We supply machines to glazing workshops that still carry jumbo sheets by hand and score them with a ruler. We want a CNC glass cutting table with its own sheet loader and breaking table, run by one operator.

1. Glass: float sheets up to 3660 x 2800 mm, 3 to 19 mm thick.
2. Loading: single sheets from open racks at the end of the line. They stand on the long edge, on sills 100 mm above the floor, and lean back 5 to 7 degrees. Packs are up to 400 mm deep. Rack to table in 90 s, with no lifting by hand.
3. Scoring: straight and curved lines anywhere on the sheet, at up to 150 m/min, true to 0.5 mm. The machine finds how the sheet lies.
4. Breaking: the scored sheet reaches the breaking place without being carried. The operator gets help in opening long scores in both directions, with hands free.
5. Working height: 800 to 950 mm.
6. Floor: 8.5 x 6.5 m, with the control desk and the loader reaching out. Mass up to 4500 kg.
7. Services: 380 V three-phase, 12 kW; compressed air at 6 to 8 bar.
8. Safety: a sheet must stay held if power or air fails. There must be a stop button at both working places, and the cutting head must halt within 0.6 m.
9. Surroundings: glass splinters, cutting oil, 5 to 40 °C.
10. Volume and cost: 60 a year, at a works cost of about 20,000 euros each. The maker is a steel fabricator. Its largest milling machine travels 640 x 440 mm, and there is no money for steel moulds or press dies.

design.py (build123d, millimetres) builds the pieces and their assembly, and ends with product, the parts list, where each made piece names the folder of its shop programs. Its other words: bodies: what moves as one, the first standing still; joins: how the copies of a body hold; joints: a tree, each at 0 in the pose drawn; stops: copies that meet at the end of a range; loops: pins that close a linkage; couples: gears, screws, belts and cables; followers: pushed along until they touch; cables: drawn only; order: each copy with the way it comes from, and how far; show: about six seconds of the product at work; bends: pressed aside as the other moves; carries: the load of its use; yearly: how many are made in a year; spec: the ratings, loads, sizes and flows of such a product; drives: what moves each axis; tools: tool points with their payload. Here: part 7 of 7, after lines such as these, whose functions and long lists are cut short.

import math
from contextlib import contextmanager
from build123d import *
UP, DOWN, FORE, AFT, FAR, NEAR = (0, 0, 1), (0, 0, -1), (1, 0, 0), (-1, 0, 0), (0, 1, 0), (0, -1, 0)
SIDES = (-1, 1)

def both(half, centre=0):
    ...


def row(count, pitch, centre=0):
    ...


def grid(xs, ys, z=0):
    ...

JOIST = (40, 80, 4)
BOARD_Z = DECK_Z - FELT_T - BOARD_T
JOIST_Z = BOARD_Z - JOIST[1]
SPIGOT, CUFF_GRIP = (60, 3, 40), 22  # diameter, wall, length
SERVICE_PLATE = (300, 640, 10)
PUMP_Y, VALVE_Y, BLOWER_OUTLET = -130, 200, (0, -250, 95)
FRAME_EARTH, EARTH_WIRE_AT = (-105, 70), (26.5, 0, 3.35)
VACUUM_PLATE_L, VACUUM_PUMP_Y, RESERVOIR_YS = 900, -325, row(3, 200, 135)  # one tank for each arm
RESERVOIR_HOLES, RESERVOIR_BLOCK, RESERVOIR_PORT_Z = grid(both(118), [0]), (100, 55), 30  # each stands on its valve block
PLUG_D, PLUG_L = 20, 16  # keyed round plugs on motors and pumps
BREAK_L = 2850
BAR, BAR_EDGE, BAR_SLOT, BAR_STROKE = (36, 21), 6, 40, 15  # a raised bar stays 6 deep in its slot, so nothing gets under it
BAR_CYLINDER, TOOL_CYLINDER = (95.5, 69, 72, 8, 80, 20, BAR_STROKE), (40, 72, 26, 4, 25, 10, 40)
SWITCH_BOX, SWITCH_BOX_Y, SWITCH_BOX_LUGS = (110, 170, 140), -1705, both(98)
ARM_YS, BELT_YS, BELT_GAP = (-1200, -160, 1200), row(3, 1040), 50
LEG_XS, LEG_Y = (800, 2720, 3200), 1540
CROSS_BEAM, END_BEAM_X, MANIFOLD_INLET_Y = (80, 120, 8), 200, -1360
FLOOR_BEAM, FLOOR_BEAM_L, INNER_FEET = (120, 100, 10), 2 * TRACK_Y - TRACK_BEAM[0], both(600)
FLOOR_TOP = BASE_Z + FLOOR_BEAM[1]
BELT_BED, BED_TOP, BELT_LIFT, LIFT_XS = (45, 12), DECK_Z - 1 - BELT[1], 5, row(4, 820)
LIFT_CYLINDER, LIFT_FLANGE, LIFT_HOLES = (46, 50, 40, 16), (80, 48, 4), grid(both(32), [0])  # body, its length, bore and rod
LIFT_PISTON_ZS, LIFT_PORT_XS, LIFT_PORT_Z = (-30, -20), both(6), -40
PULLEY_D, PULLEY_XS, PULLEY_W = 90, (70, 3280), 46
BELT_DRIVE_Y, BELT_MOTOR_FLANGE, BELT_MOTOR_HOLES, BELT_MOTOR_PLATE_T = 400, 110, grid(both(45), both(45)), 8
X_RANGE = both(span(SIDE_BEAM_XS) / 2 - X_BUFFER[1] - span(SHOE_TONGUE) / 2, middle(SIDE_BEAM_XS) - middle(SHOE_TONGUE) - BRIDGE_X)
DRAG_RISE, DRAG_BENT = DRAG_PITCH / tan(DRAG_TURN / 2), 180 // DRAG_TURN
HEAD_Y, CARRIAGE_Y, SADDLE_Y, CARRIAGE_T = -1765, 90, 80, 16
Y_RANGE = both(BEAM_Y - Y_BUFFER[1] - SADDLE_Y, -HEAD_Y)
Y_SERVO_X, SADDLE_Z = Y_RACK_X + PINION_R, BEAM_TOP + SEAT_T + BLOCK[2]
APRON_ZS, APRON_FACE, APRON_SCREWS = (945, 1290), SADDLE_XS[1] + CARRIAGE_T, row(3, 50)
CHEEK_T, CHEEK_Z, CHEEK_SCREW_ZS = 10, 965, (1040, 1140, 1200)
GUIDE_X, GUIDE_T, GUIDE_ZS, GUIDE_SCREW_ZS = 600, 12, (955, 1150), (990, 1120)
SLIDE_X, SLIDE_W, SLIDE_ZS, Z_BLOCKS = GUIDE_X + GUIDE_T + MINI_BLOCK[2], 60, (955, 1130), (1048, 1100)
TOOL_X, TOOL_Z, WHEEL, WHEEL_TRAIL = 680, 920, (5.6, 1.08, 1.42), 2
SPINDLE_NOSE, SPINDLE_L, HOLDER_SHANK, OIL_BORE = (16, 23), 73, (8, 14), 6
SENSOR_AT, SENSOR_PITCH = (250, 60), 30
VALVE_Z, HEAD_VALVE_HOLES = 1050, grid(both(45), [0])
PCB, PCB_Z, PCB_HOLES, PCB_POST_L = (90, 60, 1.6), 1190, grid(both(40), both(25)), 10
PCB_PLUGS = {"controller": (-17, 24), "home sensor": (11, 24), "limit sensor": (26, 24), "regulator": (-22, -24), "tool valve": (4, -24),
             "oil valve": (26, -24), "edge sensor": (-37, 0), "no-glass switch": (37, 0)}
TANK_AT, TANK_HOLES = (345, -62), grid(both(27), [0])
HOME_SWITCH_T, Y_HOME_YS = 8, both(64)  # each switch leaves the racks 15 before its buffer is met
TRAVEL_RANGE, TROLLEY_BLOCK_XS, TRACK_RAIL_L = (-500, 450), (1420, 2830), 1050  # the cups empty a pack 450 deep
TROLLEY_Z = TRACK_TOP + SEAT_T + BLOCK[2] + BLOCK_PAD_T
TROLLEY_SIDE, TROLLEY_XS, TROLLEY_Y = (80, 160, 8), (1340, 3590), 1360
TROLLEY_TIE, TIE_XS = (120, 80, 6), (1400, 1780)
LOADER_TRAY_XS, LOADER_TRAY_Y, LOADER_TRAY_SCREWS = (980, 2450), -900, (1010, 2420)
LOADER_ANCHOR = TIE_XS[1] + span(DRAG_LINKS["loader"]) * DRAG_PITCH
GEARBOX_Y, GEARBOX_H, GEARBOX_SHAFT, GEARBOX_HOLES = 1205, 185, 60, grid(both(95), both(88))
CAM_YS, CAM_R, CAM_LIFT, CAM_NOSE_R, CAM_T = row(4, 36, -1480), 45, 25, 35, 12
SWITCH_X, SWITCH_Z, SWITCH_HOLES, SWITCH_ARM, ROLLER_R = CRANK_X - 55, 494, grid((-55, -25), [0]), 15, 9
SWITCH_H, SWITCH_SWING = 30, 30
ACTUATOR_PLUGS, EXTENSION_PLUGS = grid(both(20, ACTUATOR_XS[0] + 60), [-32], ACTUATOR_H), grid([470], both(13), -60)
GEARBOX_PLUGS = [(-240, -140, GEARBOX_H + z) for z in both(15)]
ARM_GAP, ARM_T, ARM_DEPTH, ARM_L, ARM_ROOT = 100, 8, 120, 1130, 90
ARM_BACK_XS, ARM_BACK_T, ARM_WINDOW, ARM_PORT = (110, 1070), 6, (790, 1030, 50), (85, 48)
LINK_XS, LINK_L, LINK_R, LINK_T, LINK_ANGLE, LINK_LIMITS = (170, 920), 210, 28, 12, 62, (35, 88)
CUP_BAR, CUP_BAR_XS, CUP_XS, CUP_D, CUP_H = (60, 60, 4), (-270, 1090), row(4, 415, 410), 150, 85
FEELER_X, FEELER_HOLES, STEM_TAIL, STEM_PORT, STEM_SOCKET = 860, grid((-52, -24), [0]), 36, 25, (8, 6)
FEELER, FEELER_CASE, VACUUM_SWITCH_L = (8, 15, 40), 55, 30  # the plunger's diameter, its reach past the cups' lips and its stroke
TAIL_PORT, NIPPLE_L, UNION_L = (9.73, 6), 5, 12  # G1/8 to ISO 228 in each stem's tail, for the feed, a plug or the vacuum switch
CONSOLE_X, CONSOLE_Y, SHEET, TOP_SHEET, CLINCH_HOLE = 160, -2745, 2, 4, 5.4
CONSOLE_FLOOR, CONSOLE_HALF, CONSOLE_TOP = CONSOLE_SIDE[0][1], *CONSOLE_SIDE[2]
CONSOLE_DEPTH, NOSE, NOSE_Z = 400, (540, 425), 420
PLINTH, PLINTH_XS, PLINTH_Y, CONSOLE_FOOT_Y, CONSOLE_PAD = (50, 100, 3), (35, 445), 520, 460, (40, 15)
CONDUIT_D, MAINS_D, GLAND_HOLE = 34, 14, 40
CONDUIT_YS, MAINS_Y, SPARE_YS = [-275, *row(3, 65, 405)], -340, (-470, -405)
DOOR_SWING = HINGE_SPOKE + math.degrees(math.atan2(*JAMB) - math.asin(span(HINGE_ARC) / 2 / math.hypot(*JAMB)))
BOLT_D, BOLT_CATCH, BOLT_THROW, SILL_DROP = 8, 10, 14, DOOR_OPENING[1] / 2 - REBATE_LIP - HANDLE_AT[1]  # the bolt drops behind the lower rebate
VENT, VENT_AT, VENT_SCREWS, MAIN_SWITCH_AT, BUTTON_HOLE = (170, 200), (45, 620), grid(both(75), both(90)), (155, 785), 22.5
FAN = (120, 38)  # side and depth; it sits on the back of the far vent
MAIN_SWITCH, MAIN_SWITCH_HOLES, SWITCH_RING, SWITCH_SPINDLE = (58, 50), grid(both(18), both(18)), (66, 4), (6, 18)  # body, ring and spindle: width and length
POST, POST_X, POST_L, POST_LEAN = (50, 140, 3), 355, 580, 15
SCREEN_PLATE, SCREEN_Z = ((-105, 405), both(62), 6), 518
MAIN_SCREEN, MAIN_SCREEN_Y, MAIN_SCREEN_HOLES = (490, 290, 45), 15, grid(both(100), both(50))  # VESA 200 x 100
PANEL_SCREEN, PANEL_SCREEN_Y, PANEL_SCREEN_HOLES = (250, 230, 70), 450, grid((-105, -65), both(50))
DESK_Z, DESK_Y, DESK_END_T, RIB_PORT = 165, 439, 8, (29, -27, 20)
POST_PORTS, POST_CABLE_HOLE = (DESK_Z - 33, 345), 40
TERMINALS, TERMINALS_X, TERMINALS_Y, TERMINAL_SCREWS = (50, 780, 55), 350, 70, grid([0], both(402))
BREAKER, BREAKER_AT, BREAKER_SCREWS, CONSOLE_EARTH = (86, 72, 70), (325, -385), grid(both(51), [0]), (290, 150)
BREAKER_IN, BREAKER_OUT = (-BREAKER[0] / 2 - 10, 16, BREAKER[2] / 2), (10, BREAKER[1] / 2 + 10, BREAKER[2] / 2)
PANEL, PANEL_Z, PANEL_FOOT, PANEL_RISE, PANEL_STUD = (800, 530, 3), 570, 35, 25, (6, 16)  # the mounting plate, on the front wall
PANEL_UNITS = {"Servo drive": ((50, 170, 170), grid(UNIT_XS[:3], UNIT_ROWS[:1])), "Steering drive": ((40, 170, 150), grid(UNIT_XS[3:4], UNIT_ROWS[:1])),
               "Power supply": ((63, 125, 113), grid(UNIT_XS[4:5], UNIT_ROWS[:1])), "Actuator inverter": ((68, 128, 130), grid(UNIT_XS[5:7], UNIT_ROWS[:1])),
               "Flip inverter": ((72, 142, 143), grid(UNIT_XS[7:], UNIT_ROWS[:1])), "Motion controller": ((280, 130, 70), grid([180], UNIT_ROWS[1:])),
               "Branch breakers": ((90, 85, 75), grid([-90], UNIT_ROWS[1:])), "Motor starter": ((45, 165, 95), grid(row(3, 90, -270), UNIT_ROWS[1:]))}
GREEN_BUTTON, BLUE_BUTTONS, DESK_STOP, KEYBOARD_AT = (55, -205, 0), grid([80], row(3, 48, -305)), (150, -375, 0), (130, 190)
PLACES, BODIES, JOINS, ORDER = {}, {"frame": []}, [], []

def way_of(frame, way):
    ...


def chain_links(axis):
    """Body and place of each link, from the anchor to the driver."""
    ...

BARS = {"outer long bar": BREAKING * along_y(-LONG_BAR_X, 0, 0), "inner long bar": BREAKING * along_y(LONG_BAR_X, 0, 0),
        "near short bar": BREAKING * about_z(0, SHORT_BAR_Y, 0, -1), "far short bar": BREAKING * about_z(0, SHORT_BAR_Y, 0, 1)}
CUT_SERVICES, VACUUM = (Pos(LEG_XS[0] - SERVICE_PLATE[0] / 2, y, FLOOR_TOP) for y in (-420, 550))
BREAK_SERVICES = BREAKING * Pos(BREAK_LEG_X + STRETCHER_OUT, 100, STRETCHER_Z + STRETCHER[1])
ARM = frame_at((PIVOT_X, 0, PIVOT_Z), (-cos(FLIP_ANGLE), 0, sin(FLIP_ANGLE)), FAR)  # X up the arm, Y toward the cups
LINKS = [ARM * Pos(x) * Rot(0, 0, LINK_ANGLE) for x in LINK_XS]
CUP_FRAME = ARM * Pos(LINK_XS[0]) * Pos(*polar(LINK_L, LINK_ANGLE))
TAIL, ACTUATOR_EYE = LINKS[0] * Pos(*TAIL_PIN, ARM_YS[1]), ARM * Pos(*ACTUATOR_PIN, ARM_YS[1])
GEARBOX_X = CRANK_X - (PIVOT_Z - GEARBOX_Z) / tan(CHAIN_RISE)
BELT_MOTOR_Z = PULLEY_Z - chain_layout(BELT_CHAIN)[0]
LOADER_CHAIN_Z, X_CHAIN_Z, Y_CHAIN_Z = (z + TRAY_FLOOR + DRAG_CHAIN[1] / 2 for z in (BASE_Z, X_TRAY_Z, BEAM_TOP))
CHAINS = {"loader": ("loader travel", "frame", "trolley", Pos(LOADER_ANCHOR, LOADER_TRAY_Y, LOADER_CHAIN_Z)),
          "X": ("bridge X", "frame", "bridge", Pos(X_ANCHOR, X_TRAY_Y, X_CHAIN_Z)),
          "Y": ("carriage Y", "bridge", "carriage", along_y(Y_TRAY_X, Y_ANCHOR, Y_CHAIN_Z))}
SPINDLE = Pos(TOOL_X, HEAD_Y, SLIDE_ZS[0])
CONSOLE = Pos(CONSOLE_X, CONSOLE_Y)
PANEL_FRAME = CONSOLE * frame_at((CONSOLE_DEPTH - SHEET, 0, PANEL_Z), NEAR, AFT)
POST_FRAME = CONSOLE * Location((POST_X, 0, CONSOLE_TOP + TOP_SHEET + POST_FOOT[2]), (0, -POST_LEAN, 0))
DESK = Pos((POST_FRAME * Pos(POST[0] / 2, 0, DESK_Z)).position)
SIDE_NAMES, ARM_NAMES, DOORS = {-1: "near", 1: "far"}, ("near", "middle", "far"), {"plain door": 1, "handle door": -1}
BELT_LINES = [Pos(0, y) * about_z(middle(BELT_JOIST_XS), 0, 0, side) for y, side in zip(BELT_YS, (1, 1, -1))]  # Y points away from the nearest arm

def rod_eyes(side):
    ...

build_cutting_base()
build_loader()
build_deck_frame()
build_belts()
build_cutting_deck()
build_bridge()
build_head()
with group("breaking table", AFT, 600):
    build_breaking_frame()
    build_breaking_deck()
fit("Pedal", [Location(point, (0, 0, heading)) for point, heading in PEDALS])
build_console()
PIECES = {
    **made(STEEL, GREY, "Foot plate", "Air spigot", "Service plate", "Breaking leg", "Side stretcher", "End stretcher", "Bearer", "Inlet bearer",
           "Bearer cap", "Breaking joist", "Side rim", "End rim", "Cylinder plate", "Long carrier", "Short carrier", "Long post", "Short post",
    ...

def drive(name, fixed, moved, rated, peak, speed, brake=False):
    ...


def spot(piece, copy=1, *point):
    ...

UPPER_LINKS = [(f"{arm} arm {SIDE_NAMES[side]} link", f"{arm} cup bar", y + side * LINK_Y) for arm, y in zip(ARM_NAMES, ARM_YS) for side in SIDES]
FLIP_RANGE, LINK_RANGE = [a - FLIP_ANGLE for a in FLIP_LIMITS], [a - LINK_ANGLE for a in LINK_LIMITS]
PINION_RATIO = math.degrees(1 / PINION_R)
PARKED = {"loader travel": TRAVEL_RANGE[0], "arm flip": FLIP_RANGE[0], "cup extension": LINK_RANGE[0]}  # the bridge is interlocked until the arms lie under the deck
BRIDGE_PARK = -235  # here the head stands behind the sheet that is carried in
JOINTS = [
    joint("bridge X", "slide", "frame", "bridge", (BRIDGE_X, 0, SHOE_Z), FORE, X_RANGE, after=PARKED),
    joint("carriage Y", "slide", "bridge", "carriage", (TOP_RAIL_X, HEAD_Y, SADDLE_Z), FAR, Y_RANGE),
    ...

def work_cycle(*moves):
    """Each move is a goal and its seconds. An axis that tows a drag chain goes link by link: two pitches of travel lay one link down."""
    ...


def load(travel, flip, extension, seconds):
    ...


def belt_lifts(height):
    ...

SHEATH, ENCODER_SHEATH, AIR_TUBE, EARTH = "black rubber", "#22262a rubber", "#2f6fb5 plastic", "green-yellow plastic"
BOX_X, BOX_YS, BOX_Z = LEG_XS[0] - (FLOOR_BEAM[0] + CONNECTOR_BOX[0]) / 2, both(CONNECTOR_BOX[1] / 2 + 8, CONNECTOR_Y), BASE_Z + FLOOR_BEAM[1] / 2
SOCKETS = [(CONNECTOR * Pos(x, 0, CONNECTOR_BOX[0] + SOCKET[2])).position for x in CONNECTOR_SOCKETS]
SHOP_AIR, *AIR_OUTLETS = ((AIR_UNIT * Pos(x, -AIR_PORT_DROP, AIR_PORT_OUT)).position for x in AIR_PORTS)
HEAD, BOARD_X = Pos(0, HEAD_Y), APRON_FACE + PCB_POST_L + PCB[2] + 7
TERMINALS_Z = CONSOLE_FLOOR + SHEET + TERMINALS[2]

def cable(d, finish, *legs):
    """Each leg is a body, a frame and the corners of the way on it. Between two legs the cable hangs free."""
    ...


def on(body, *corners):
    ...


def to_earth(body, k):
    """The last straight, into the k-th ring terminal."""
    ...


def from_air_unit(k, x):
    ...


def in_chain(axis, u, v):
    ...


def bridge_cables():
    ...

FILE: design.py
def head_cables():
    valve_top, cylinder_x = VALVE_Z + 24, SLIDE_X + GUIDE_T / 2
    sensor_x, sensor_z = APRON_FACE + SENSOR_AT[0], CHEEK_Z + SENSOR_AT[1] + 25
    for plug, *corners in (
        ("regulator", (BOARD_X + 18, -22, valve_top)),
        ("tool valve", (BOARD_X + 18, 4, valve_top)),
        ("oil valve", (BOARD_X + 18, 26, VALVE_Z + 15)),
        ("edge sensor", (BOARD_X + 18, -70, PCB_Z), (sensor_x, -70, PCB_Z), (sensor_x, -70, sensor_z)),
        ("no-glass switch", (585, 0, PCB_Z), (cylinder_x - 20, 0, PCB_Z)),
        ("home sensor", (BOARD_X + 18, 11, 1270), (BOARD_X + 18, -100, 1270), (304, -100, 1270), (304, Y_HOME_YS[0], 1170), (304, Y_HOME_YS[0], SADDLE_Z + CARRIAGE_T)),
        ("limit sensor", (BOARD_X + 18, 40, 1240), (BOARD_X + 18, 100, 1240), (304, 100, 1240), (304, Y_HOME_YS[1], 1170), (304, Y_HOME_YS[1], SADDLE_Z + CARRIAGE_T)),
    ):
        y, z = PCB_PLUGS[plug]
        yield cable(4, SHEATH, ("carriage", HEAD, (BOARD_X, y, PCB_Z + z), (BOARD_X + 18, y, PCB_Z + z), *corners))
    yield cable(4, AIR_TUBE, ("carriage", HEAD, (562, 4, valve_top), (562, 4, 1223), (562, 60, 1223), (cylinder_x, 60, 1223), (cylinder_x, 30, 1223)))
    yield cable(4, "clear", ("carriage", HEAD, (TANK_AT[0] + 21, TANK_AT[1], 1130), (440, TANK_AT[1], 1130), (440, -96, 1130), (544, -96, 1130), (544, 21, 1130), (544, 21, VALVE_Z + 15)))
    yield cable(4, "clear", ("carriage", HEAD, (520, 31, VALVE_Z + 15), (520, 31, 1110), (520, -55, 1110), (570, -55, 1160), (640, -55, 1160)),
                ("tool slide", SPINDLE, (0, 0, SPINDLE_L + 30), (0, 0, SPINDLE_L - 10)))


def loader_cables():
    side_y, beam_side = 8 + TROLLEY_SIDE[0] / 2 - TROLLEY_Y, LEG_XS[0] + FLOOR_BEAM[0] / 2 + 6
    thin, hoses = iter(grid(row(9, 6), [7.5])), grid(row(3, 8.5, 7), [-5])  # places in the chain

    def in_loader_chain(place, lane, *corners):
        """From the chain's fixed end to the trolley, where it turns at x = lane."""
        y, high = LOADER_TRAY_Y + place[0], LOADER_CHAIN_Z + DRAG_RISE - place[1]
        return [*in_chain("loader", *place[:2]), on("trolley", (TIE_XS[1], y, high), (lane, y, high), *corners)]

    def from_box(place):
        y, low, z = LOADER_TRAY_Y + place[0], LOADER_CHAIN_Z + place[1], FLOOR_TOP + 26 + place[1]
        return on("frame", (BOX_X - place[0], BOX_YS[1], z), (BOX_X - place[0], y, z), (920, y, z), (1120, y, low), (LOADER_ANCHOR, y, low))

    def from_tank(k):
        (x, y, z), lane = spot("Vacuum tank", k + 1, RESERVOIR_BLOCK[0] / 2, 25, RESERVOIR_PORT_Z), beam_side + 9 * k
        tray_y, low = LOADER_TRAY_Y + hoses[k][0], LOADER_CHAIN_Z + hoses[k][1]
        return on("frame", (x, y, z), (lane, y, z), (lane, y, low), (lane, tray_y, low), (LOADER_ANCHOR, tray_y, low))

    def to_arm(k, place, *corners):
        """Along the trolley, in a slack loop under the cross shaft, up beside the pivot and through the cheeks to an arm."""
        lane, z, (x, y, _) = 1710 - 10 * k, 432 + 10 * k, grid(row(3, 11, ARM_PORT[0]), row(3, 11))[k]
        fall, rise, low, outside = 3090 + 10 * k, 3370 - 10 * k, z - 100, side_y + 11 - y
        loop = (fall, side_y, z), (fall, side_y, low), (rise, side_y, low), (rise, side_y, 440)
        return [*in_loader_chain(place, lane, (lane, side_y, z), *loop), ("arms", ARM, (x, -45, outside), (x, y, outside), (x, y, corners[0][2]), *corners)]

    for k, (arm, y) in enumerate(zip(ARM_NAMES, ARM_YS)):
        cup_bar, back = (f"{arm} cup bar", CUP_FRAME * Pos(0, -CUP_BAR[1] / 2, y)), ARM_BACK_T + 7 - ARM_DEPTH / 2
        yield cable(8, SHEATH, from_tank(k), *to_arm(k, hoses[k], (125, back, y), (CUP_XS[1] + 210, back, y), (CUP_XS[1] + 240, back + 24, y)),
                    (*cup_bar, (CUP_XS[1], -STEM_TAIL - UNION_L - 10, 0), (CUP_XS[1], -STEM_TAIL - UNION_L, 0)))
        for a, b in zip(CUP_XS, CUP_XS[1:]):
            past_switch = [(FEELER_X + x, z) for x, z in ((-150, 0), (-80, -29), (28, -29), (90, 0))] if a < FEELER_X < b else []
            yield cable(8, SHEATH, (*cup_bar, *[(x, -STEM_PORT, z) for x, z in ((a + 10, 0), *past_switch, (b - 10, 0))]))
        place, end = next(thin), 8 - STEM_TAIL - VACUUM_SWITCH_L
        yield cable(5, SHEATH, from_box(place), *to_arm(3 + k, place, (125, back, y + 20), (LINK_XS[0] + 380, back, y + 20), (LINK_XS[0] + 400, back + 14, y + 20)),
                    (*cup_bar, (400, -16, 20), (FEELER_X - 62, -16, 20)))
        yield cable(3, SHEATH, (*cup_bar, (FEELER_X + 12, -12, 14), (FEELER_X + 70, -12, 14), (CUP_XS[-1] - 25, end, 0), (CUP_XS[-1] - 7, end, 0)))  # on to the vacuum switch
    for k, d, place, plug in zip((3, 4), (9, 6), ((-10.5, -4.5), next(thin)), EXTENSION_PLUGS):  # extension actuator: motor with brake, then encoder and end switches
        y, below = ARM_YS[1] + 10 - 10 * k, -ARM_DEPTH / 2 - 22
        yield cable(d, SHEATH, from_box(place), *to_arm(3 + k, place, (ARM_PORT[0], below, y), (380, below, y)),
                    ("extension actuator", PLACES["Extension actuator"][0] * Pos(plug), (50, 0, -PLUG_L), (PLUG_D / 2, 0, 6 - PLUG_L)))
    for lane, d, place, plug in zip((1470, 1485), (12, 7), ((-21.5, -3), (23.5, -5)), GEARBOX_PLUGS):  # flip motor, then its brake
        end = Vector(GEARBOX_X, GEARBOX_Y - PLUG_L, TROLLEY_Z) + plug
        yield cable(d, SHEATH, from_box(place), *in_loader_chain(place, lane, (lane, 820, 450), (end.X, 880, end.Z), tuple(end)))
    for k, cam in enumerate(CAM_YS, 7):
        place, x, y, z = next(thin), 1670 - 7 * k, -1300 - 7 * k, SWITCH_Z + SWITCH_H / 2
        yield cable(5, SHEATH, from_box(place), *in_loader_chain(place, x, (x, -1250, z), (x, y, z), (1900 + 7 * k, y, z), (1900 + 7 * k, cam, z), (SWITCH_X - 70, cam, z)))
    place, end = next(thin), spot("Ring terminal", 2, *EARTH_WIRE_AT)
    yield cable(4, EARTH, from_box(place), *in_loader_chain(place, 1455, (1455, end.Y, end.Z), tuple(end)))


def frame_cables():
    (x, near, top), (_, far, _) = ((base * Pos(0, 0, SERVICE_PLATE[2])).position for base in (CUT_SERVICES, VACUUM))
    tanks, half, port_z = [far + y for y in RESERVOIR_YS], RESERVOIR_BLOCK[0] / 2, top + RESERVOIR_PORT_Z

    def up_and_in(y, z, end, rise=465):
        return [(rise, y, z), (end, y, z)]

    travel = [[(LEG_XS[0] + dx, dy + gap, FLOOR_TOP + dz) for gap in (-58, -PLUG_L)] for dx, dy, dz in ACTUATOR_PLUGS]
    earth = up_and_in(near + FRAME_EARTH[1], top + EARTH_WIRE_AT[2], x + FRAME_EARTH[0] - EARTH_WIRE_AT[0])
    for k, (d, ends) in enumerate((
        (10, travel[0]),  # travel motor with brake
        (6, travel[1]),  # its encoder and end switches
        (8, [(PULLEY_XS[0], BELT_DRIVE_Y - BELT_MOTOR_PLATE_T - 40, BELT_MOTOR_Z - BELT_MOTOR_FLANGE / 2 - PLUG_L)]),
        (11, up_and_in(near + PUMP_Y, top + 280, x - 45 - PLUG_L)),  # blower
        (10, up_and_in(far + VACUUM_PUMP_Y, top + 280, x - 45 - PLUG_L)),  # vacuum pump
        (6, up_and_in(tanks[0] + 10, port_z, x - half)),  # the tanks' valves
        (6, up_and_in(near + VALVE_Y - 20, top + 22, x - 78)),  # valve island
        (4, earth),
    )):
        (lane, z, _), (rise, y, high) = grid(row(4, 13, BOX_X + 12), both(7, BOX_Z + 34))[k], ends[0]
        yield cable(d, EARTH if ends is earth else SHEATH, on("frame", (lane, BOX_YS[1], z), (lane, y, z), (rise, y, min(z, high - 8 * d)), *ends))
    y = near + VALVE_Y + 20
    yield cable(8, AIR_TUBE, on("frame", *from_air_unit(2, 465), (465, y, SHOP_AIR.Z), *up_and_in(y, top + 22, x - 78)))
    valves = [(x + dx, near + VALVE_Y, top + 70) for dx in row(4, 28, -20)]
    for d, finish, start, lane, y in ((16, SHEATH, (x, far + VACUUM_PUMP_Y - 200, top + 280), 520, tanks[0] - 20),  # suction
                                      (8, AIR_TUBE, valves[3], 495, tanks[0] + 30)):  # puff that frees the cups
        high = top + 380
        yield cable(d, finish, on("frame", start, (*start[:2], high), (lane, start[1], high), (lane, y, high), (lane, y, port_z), (x - half, y, port_z)))
    for a, b in zip(tanks, tanks[1:]):  # suction, puff and the valves' lead go on from block to block
        for d, finish, dx in ((16, SHEATH, -20), (8, AIR_TUBE, 30), (6, SHEATH, 10)):
            yield cable(d, finish, on("frame", (x + dx, a + half, port_z), (x + dx, b - half, port_z)))
    for k, (line, valve) in enumerate(zip(BELT_LINES, valves)):  # belt lift
        ports = sorted([[tuple((line * Pos(at + dx, y, BOARD_Z + LIFT_PORT_Z)).position) for y in (LIFT_CYLINDER[0] / 2, 75)] for at in LIFT_XS for dx in LIFT_PORT_XS])
        (lane, y, _), high = ports[0][1], top + 400 + 10 * k
        yield cable(8, AIR_TUBE, on("frame", valve, (*valve[:2], high), (lane, valve[1], high), (lane, y, high), *ports[0][::-1]))
        for out, into in zip(ports[1::2], ports[2::2]):
            yield cable(8, AIR_TUBE, on("frame", *out, *into[::-1]))
    level = top + BLOWER_OUTLET[2]
    under_manifold = on("frame", (x, -823, level), (x, -922, level), (LEG_XS[0], -1050, level), (LEG_XS[0], MANIFOLD_INLET_Y + 210, level))
    for blower, spigot, by in zip(PLACES["Blower"], PLACES["Air spigot"], ([under_manifold], [])):
        yield cable(SPIGOT[0], SHEATH, ("frame", blower * Pos(BLOWER_OUTLET), (0, 0, 0), (0, -CUFF_GRIP, 0)), *by,
                    ("frame", spigot * Pos(SPIGOT[2]), (CUFF_GRIP, 0, 0), (0, 0, 0)))


def plugged(k):
    return "frame", Pos(SOCKETS[k]), (0, 0, 0)


def breaking_cables():
    x, y, z = (BREAK_SERVICES * Pos(0, VALVE_Y, SERVICE_PLATE[2])).position
    box_x, box_z = JOIST[0] / 2 - BREAK_L + SWITCH_BOX[0] / 2, JOIST_Z - 120
    for k, cylinder in enumerate(PLACES["Bar cylinder"]):
        for back, port_z in enumerate((9, BAR_CYLINDER[1] - 9)):  # lift, then return
            valve, side, high = x + row(4, 28, 12 * back - 26)[k // 2], SIDES[k % 2], 608 + 32 * back + 8 * (k // 2)
            lane = y + (100 - 12 * back) * side
            approach, port = ((cylinder * Pos(0, -BAR_CYLINDER[0] / 2 - gap, port_z)).position for gap in (80, 10))
            yield cable(6, AIR_TUBE, on("frame", (valve, y + 2.5 + 57.5 * side, z + 52), (valve, lane, z + 52), (valve, lane, high),
                                        (approach.X, lane, high), tuple(approach), tuple(port)))
    for d, finish, lane, (end_x, end_y, end_z) in (
        (11, SHEATH, 40, (x - 45 - PLUG_L, y - VALVE_Y + PUMP_Y, z + 280)),  # blower
        (6, SHEATH, 20, (x - 78, y - 26, z + 22)),  # bar selector
        (4, EARTH, 0, tuple(spot("Ring terminal", 4, *EARTH_WIRE_AT))),
    ):
        yield cable(d, finish, on("frame", (box_x, SWITCH_BOX_Y + lane, box_z), (-660 - lane, SWITCH_BOX_Y + lane, box_z), (-660 - lane, end_y - 200, box_z),
                                  (-660 - lane, end_y, end_z), (end_x, end_y, end_z)))
    for pedal, side, lying in zip(PLACES["Pedal"], (1, -1), ([(-2950, 930), (-2790, 1065), (-2600, 1000), (-1200, 380)], [(-2870, -480), (-2745, -320), (-2560, -240), (-1200, 230)])):
        yield cable(16, SHEATH, ("frame", pedal, (128, 0, 25)), on("frame", *lying), on("frame", (x - 180, y + 12 * side, z + 25), (x - 78, y + 12 * side, z + 25)))
    yield cable(8, AIR_TUBE, on("frame", *from_air_unit(1, 600), (600, AIR_OUTLETS[1].Y, 4), (-200, y, 4), (-200, y, z + 100), (x + 77, y, z + 100)))
    yield cable(14, SHEATH, on("frame", (box_x, SWITCH_BOX_Y + 65, box_z), (-2600, SWITCH_BOX_Y + 65, box_z), (-2485, -1170, box_z), (-2485, -1170, 150)),
                on("frame", (-2200, -1040), (-1820, -1070), (-1615, -1210), (-1295, -1210), (-895, -1120), (0, -1090)), plugged(4))


def console_cables():
    back, z = PLINTH_XS[0] - PLINTH[0] / 2, CONSOLE_FLOOR - PLINTH[1] / 2

    loops = ([(-90, -2880), (-275, -2390), (-372, -2030), (-343, -1745), (-163, -1570), (50, -1420), (190, -1220)],  # servo power
             [(-30, -2390), (-220, -2290), (-315, -2100), (-305, -1850), (-190, -1660), (60, -1500), (210, -1290)],  # loader and belt motors
             [(0, -2290), (-65, -2100), (-55, -1900), (15, -1660), (130, -1500), (240, -1335)],  # pumps and breaking table
             [(30, -2215), (40, -2030), (95, -1850), (195, -1680), (260, -1420)])  # encoders and signals
    for k, (y, loop) in enumerate(zip(CONDUIT_YS, loops)):
        fan = 0.88 * y, TERMINALS_Z - 22
        yield cable(CONDUIT_D, SHEATH, ("frame", CONSOLE, (TERMINALS_X - TERMINALS[0] / 2, *fan), (265, *fan), (120, y, z), (back - 15, y, z)), on("frame", *loop), plugged(3 - k))
    x, y, low = Vector(*BREAKER_AT, CONSOLE_FLOOR + SHEET) + BREAKER_IN
    (side, depth), switch_x, high = MAIN_SWITCH, CONSOLE_DEPTH / 2 + MAIN_SWITCH_AT[0], MAIN_SWITCH_AT[1]
    wall = SHEET + depth / 2 - CONSOLE_HALF
    yield cable(MAINS_D, "#9aa3a3 rubber", ("frame", CONSOLE, (switch_x - side / 2, wall, high), (170, wall, high), (170, wall, 620), (170, MAINS_Y, 330), (170, MAINS_Y, z),
                                            (back - 15, MAINS_Y, z)), on("frame", (-150, -3130), (-355, -3145), (-625, -3220)))
    yield cable(12, SHEATH, ("frame", CONSOLE, (switch_x, wall, high - side / 2), (switch_x, wall, 620), (215, y, 400), (215, y, low), (x, y, low)))
    yield cable(12, SHEATH, ("frame", PLACES["Main breaker"][0], BREAKER_OUT, (BREAKER_OUT[0], TERMINALS_Y + 1 - TERMINALS[1] / 2 - BREAKER_AT[1], BREAKER_OUT[2])))
    yield cable(4, EARTH, ("frame", CONSOLE, *[(TERMINALS_X - TERMINALS[0] / 2 - gap, CONSOLE_EARTH[1] - 75, low - 18) for gap in (0, 5)]), to_earth("frame", 5))
    for (_, height, _), places in PANEL_UNITS.values():  # each unit's supply, and its outputs with their signals
        for (u, v, _), out in ((place, PANEL_RISE + out) for place in places for out in (15, 35)):
            yield cable(10, SHEATH, ("frame", PANEL_FRAME, (u, v - height / 2, out), (u, TERMINALS_Z - PANEL_Z, out)))
    x, y, foot = CONSOLE_DEPTH / 2 - VENT_AT[0], CONSOLE_HALF - FAN[1] / 2, VENT_AT[1] - FAN[0] / 2
    last = TERMINALS_X, TERMINALS_Y + TERMINALS[1] / 2 - 15
    yield cable(6, SHEATH, ("frame", CONSOLE, (x, y, foot), (x, y, foot - 80), (*last, TERMINALS_Z + 80), (*last, TERMINALS_Z)))  # fan
    yield cable(10, "#e0702a plastic", on("frame", (-2820, -1630), (-2510, -1585), (-1270, -1605), (-385, -1520), (150, -1390), (370, -1180)), ("frame", Pos(SHOP_AIR), (0, 0, 0)))  # shop air
    desk = [[(25 + k, y, -25), (x - 11, y, -25)] for k, (x, y, _) in enumerate((GREEN_BUTTON, *BLUE_BUTTONS, DESK_STOP))] + [[(RIB_PORT[0], KEYBOARD_AT[1], -25), (*KEYBOARD_AT, -25), (*KEYBOARD_AT, SHEET)]]
    screens = [[(55, 40, POST_PORTS[1]), (55, 40, SCREEN_Z - MAIN_SCREEN[1] / 2)], [(55, 400, POST_PORTS[1]), (55, 400, SCREEN_Z - PANEL_SCREEN[1] / 2)]]
    for (u, v, _), ends in zip(grid(row(3, 6), row(3, 6)), desk + screens):
        port = POST_PORTS[ends in screens] - u
        rise = [("frame", CONSOLE, (POST_X + u, v, TERMINALS_Z), (POST_X + u, v, CONSOLE_TOP)), ("frame", POST_FRAME, (u, v, 40), (u, v, port), (POST[0] / 2, v, port))]
        yield cable(4, SHEATH, *rise, ("frame", POST_FRAME, (35, v, port), (55, v, port), *ends) if ends in screens else
                    ("frame", DESK, (13, v, -31 - u), (28, v, -28 - u), *ends))


# Controller, drives, inverters, starters, branch breakers and 24 V supply stand on the console's mounting plate. The wires from each to the terminal rail are drawn as two looms
# Console, cutting frame, trolley, bridge and breaking frame have an earth wire and an M6 screw each.
# Rails: mains 3 x 380 V, 25 A, from the grey lead through the lockable main switch in the console's side and the main breaker; 220 V, 16 A,
# for the four servo drives; 24 V, 10 A, from the controller's supply. Air at 6 to 8 bar comes by the orange hose to the service unit.
# Branch breakers: 3 x 16 A for the three inverters, 16 A for the servo drives, and 6 A for the 24 V supply and the fan.
# Four conduits of 34 (bore 29, 660 mm2) run to a connector each: servo power (200 mm2 of cable), loader and belt motors (340), pumps and
# breaking table (330), and the encoders with one 50-core signal lead (320).
# - X servos, 4.8 A each: a 750 W drive each; power 4 x 1.5 with a brake pair, and encoder cable, by the X chain, the far pair on through the beam.
# - Y servo, 4.8 A, 750 W drive, and C servo, 1.1 A, 100 W drive: power 4 x 1.5 (Y with a brake pair) and encoder cable by both chains.
#   The X and Y drives have a braking resistor, a dynamic brake that shorts the motor when the power fails, and a 24 V brake output each.
#   The controller slows both axes before their soft limits; beyond these, a sensor at each end trips before the buffer.
# - X home and limit sensors: controller inputs, one 4-core lead by the X chain and the beam.
# - Head board, 24 V, 0.6 A: one screened 12-core lead by both chains. From it run the leads of the pressure regulator (24 V, 0 to 10 V set point
#   and monitor), tool valve, oil valve, edge sensor, the cylinder's no-glass switch and the Y home and limit sensors.
# - Flip motor, 5 A: 2.2 kW inverter, 4 x 2.5; its brake has a relay output and a lead of its own. Four limit switches: PLC inputs, a lead each.
# - Each cup bar's glass switch and vacuum switch: PLC inputs, one 4-core lead. The arms lift only while every bar that feels glass has -0.85 bar
#   at its last cup. A cup that meets no glass stays shut, and each bar has its own tank behind a check valve.
# - Travel (1.5 A) and extension (2 A) actuators: a 0.75 kW inverter each, with brake output and thermal protector input,
#   8 x 1. Their absolute encoders and end switches go to the PLC, which creeps on from the glass switches and sets the sheet down by its size.
#   All the trolley's leads and the three vacuum hoses go by the loader's chain.
# - Belt motor (1.6 A), blower (4.7 A), vacuum pump (2.7 A): a motor breaker and contactor each, 4 x 1.5.
# - The tanks' shut-off and release valves, and the valve island (three belt lifts, the cups' puff): PLC outputs, 24 V.
# - Cabinet fan, 220 V, 0.1 A: 3 x 0.75 from the terminal rail; it runs while the main switch is on. Screens and keyboard: the controller's ports.
# - Breaking table: one lead, 4 x 2.5 and 6 x 0.75, to its switch box, which starts its blower and selects the bar; the pedals switch the valves.
# - Stop buttons on the desk and the switch box: two channels to the safety relay, stop category 1. The drives brake at peak torque (the bridge
#   from 3 m/s in 0.3 s and 450 mm); after 0.5 s the relay takes their torque off, sets all brakes and drops every contactor but the vacuum
#   pump's. The vacuum valves keep their state, also without power.
CABLES = [*bridge_cables(), *head_cables(), *loader_cables(), *frame_cables(), *breaking_cables(), *console_cables()]

product = {
    "name": "CNC glass cutting table with loading arms and breaking table",
    "yearly": 60,
    "pieces": PIECES,
    "bodies": BODIES,
    "joins": JOINS,
    "joints": JOINTS,
    "stops": [
        *[{"joint": "bridge X", "at": x, "between": ["Bridge shoe-1", f"X buffer-{k}"]} for k, x in enumerate(X_RANGE, 3)],
        *[{"joint": "carriage Y", "at": y, "between": ["Carriage saddle-1", f"Y buffer-{k}"]} for k, y in enumerate(Y_RANGE, 1)],
        *[{"joint": "tool Z", "at": z, "between": ["Tool piston-1", "Tool cylinder-1"]} for z in (-TOOL_CYLINDER[6], 0)],
        *[{"joint": "loader travel", "at": x, "between": ["Travel rod-1", "Travel actuator-1"]} for x in TRAVEL_RANGE],
        *[{"joint": f"belt lift {k}", "at": z, "between": [f"Lift piston-{4 * k}", f"Lift cylinder-{4 * k}"]} for k in (1, 2, 3) for z in (0, BELT_LIFT)],
        *[{"joint": f"{arm} feeler", "at": z, "between": [f"Glass plunger-{k}", f"Glass switch-{k}"]} for k, arm in enumerate(ARM_NAMES, 1) for z in (0, FEELER[2])],
        *[{"joint": "door bolt", "at": z, "between": ["Door bolt-1", "Door lock-1"]} for z in (0, BOLT_THROW)],
        *[{"joint": "main switch", "at": angle, "between": ["Main switch spindle-1", "Main switch-1"]} for angle in (0, 90)],
        *[{"joint": name, "at": angle, "between": pair} for k, name in enumerate(DOORS, 1)
          for angle, *pair in ((0, f"{name.capitalize()}-1", "Door rebate-1"), (DOOR_SWING, f"Hinge arm-{2 * k}", "Console back-1"))],
        *[{"joint": name, "at": z, "between": [f"Bar piston-{2 * k}", f"Bar cylinder-{2 * k}"]} for k, name in enumerate(BARS, 1) for z in (0, BAR_STROKE)],
    ],
    "loops": [
        *[{"between": [f"{SIDE_NAMES[side]} pull rod", "crank shaft"], "at": list(rod_eyes(side)[1].position), "axis": FAR} for side in SIDES],
        *[{"between": [name, cup_bar], "at": list((LINKS[1] * Pos(LINK_L, 0, y)).position), "axis": FAR} for name, cup_bar, y in UPPER_LINKS],
        {"between": ["extension rod", "lower links"], "at": list(TAIL.position), "axis": FAR},
        *[{"between": [chain_links(axis)[-1][0], moved], "at": list(spot("Drag chain driver", k)), "axis": list(way_of(anchor, FAR))}
          for k, (axis, (_, _, moved, anchor)) in enumerate(CHAINS.items(), 1)],
    ],
    "couples": [
        {"follows": "near pinion", "drive": "bridge X", "ratio": PINION_RATIO, "between": ["Pinion-1", "X rack-1"]},
        {"follows": "far pinion", "drive": "bridge X", "ratio": -PINION_RATIO, "between": ["Pinion-2", "X rack-2"]},
        {"follows": "carriage pinion", "drive": "carriage Y", "ratio": PINION_RATIO, "between": ["Pinion-3", "Y rack-1"]},
        {"follows": "steering shaft", "drive": "steering C", "between": ["Motor pulley-1", "Spindle pulley-1"], "belt": "Steering belt-1"},
        {"follows": "flip output", "drive": "crank shaft", "between": ["Small sprocket-1", "Large sprocket-1"], "belt": "Flip chain-1"},
        {"follows": "belt motor shaft", "drive": "belts", "between": ["Motor sprocket-1", "Shaft sprocket-1"], "belt": "Belt chain-1"},
        *[{"follows": f"idler {k}", "drive": "belts", "between": [f"Idler roller-{k}", f"Belt pulley-{k}"], "belt": f"Transfer belt-{k}"} for k in (1, 2, 3)],
    ],
    "bends": [[f"Transfer belt-{k}", f"Belt bed-{k}"] for k in (1, 2, 3)],
    "followers": [{"joint": f"switch lever {k}", "between": [f"Switch lever-{k}", f"Limit cam-{5 - k}"], "toward": -1} for k in (1, 2, 3, 4)],

    "drives": [
        drive("bridge X", "Axis servo-1", "Axis servo shaft-1", 760, 2280, 3000, brake=True),
        drive("carriage Y", "Axis servo-3", "Axis servo shaft-3", 380, 1140, 3000, brake=True),
        drive("tool Z", "Tool cylinder-1", "Tool piston-1", 200, 250, 400),
        drive("steering C", "Steering servo-1", "Steering servo shaft-1", 0.6, 1.8, 9000),
        drive("loader travel", "Travel actuator-1", "Travel rod-1", 3000, 4500, 100, brake=True),
        drive("arm flip", "Flip gearmotor-1", "Flip output-1", 7200, 10000, 8, brake=True),  # 2900 N m x 25/11 x 1.19 at the least, less the losses
        drive("cup extension", "Extension actuator-1", "Extension rod-1", 1340, 2000, 19, brake=True),
        drive("belts", "Belt gearmotor-1", "Belt motor shaft-1", 80, 130, 336),  # 1720 N of pull; the heaviest sheet asks 1200 N, with fabric on steel at 0.25
        *[drive(f"belt lift {k}", f"Lift cylinder-{4 * k}", f"Lift piston-{4 * k}", 2600, 3000, 50) for k in (1, 2, 3)],
        # Two bores of 80 give 6030 N at 6 bar, less a tenth for the seals; the heaviest sheet with the bar asks 4980 N at most.
        *[drive(name, f"Bar cylinder-{2 * k}", f"Bar piston-{2 * k}", 5400, 6030, 100) for k, name in enumerate(BARS, 1)],
    ],
    "tools": [
        {"on": "Wheel holder-1", "at": [TOOL_X - WHEEL_TRAIL, HEAD_Y, TOOL_Z], "payload_kg": 0},
        *[{"on": f"Cup bar-{k}", "at": list((CUP_FRAME * Pos(790, CUP_BAR[1] / 2 + CUP_H, y)).position), "payload_kg": 165} for k, y in enumerate(ARM_YS, 1)],  # a third of the heaviest sheet each
    ],
    "cables": CABLES,
    "order": ORDER,
    "show": list(work_cycle(
        load(0, 47, -20, 0.7),
        load(190, 47, 24, 0.4),  # the cups meet the sheet in its rack
        load(190, 47, 0, 0.2),  # the links lift it off the sill and peel it from the next
        load(0, 47, 0, 0.3),
        load(0, FLIP_RANGE[0], 0, 1),
        ({"bridge X": BRIDGE_PARK, "cup extension": -4}, 0.2),
        load(-475, FLIP_RANGE[0], -4, 0.5),  # it is carried in 13 above the deck, and set down at x = 500 to 3300
        load(-475, FLIP_RANGE[0], LINK_RANGE[0], 0.2),
        (PARKED, 0.1),
        ({"bridge X": -178, "tool Z": -34}, 0.2),
        ({"bridge X": 2620}, 0.9),
        ({"steering C": 90, "bridge X": 2500}, 0.15),
        ({"carriage Y": 3590}, 1),
        ({"steering C": 235}, 0.15),
        ({"bridge X": 0, "carriage Y": 0}, 1.1),
        ({"tool Z": 0} | belt_lifts(BELT_LIFT), 0.2),
        ({"belts": -720}, 0.5),
        (belt_lifts(0), 0.1),
        ({"outer long bar": BAR_STROKE, "inner long bar": BAR_STROKE}, 0.3),
        ({"outer long bar": 0, "inner long bar": 0, "near short bar": BAR_STROKE, "far short bar": BAR_STROKE}, 0.3),
    )),
    "carries": [{"on": ["Inner felt-1", "Narrow felt-1", "Outer felt-1", "Outer felt-2"], "newtons": 4800},
                {"on": [f"{kind} felt-{k}" for kind, count in (("Corner", 4), ("Side", 2), ("End", 2), ("Centre", 1)) for k in range(1, count + 1)], "newtons": 4800}],
    "spec": {"grams": 3850000, "volts": 380, "watts": 11950},
}
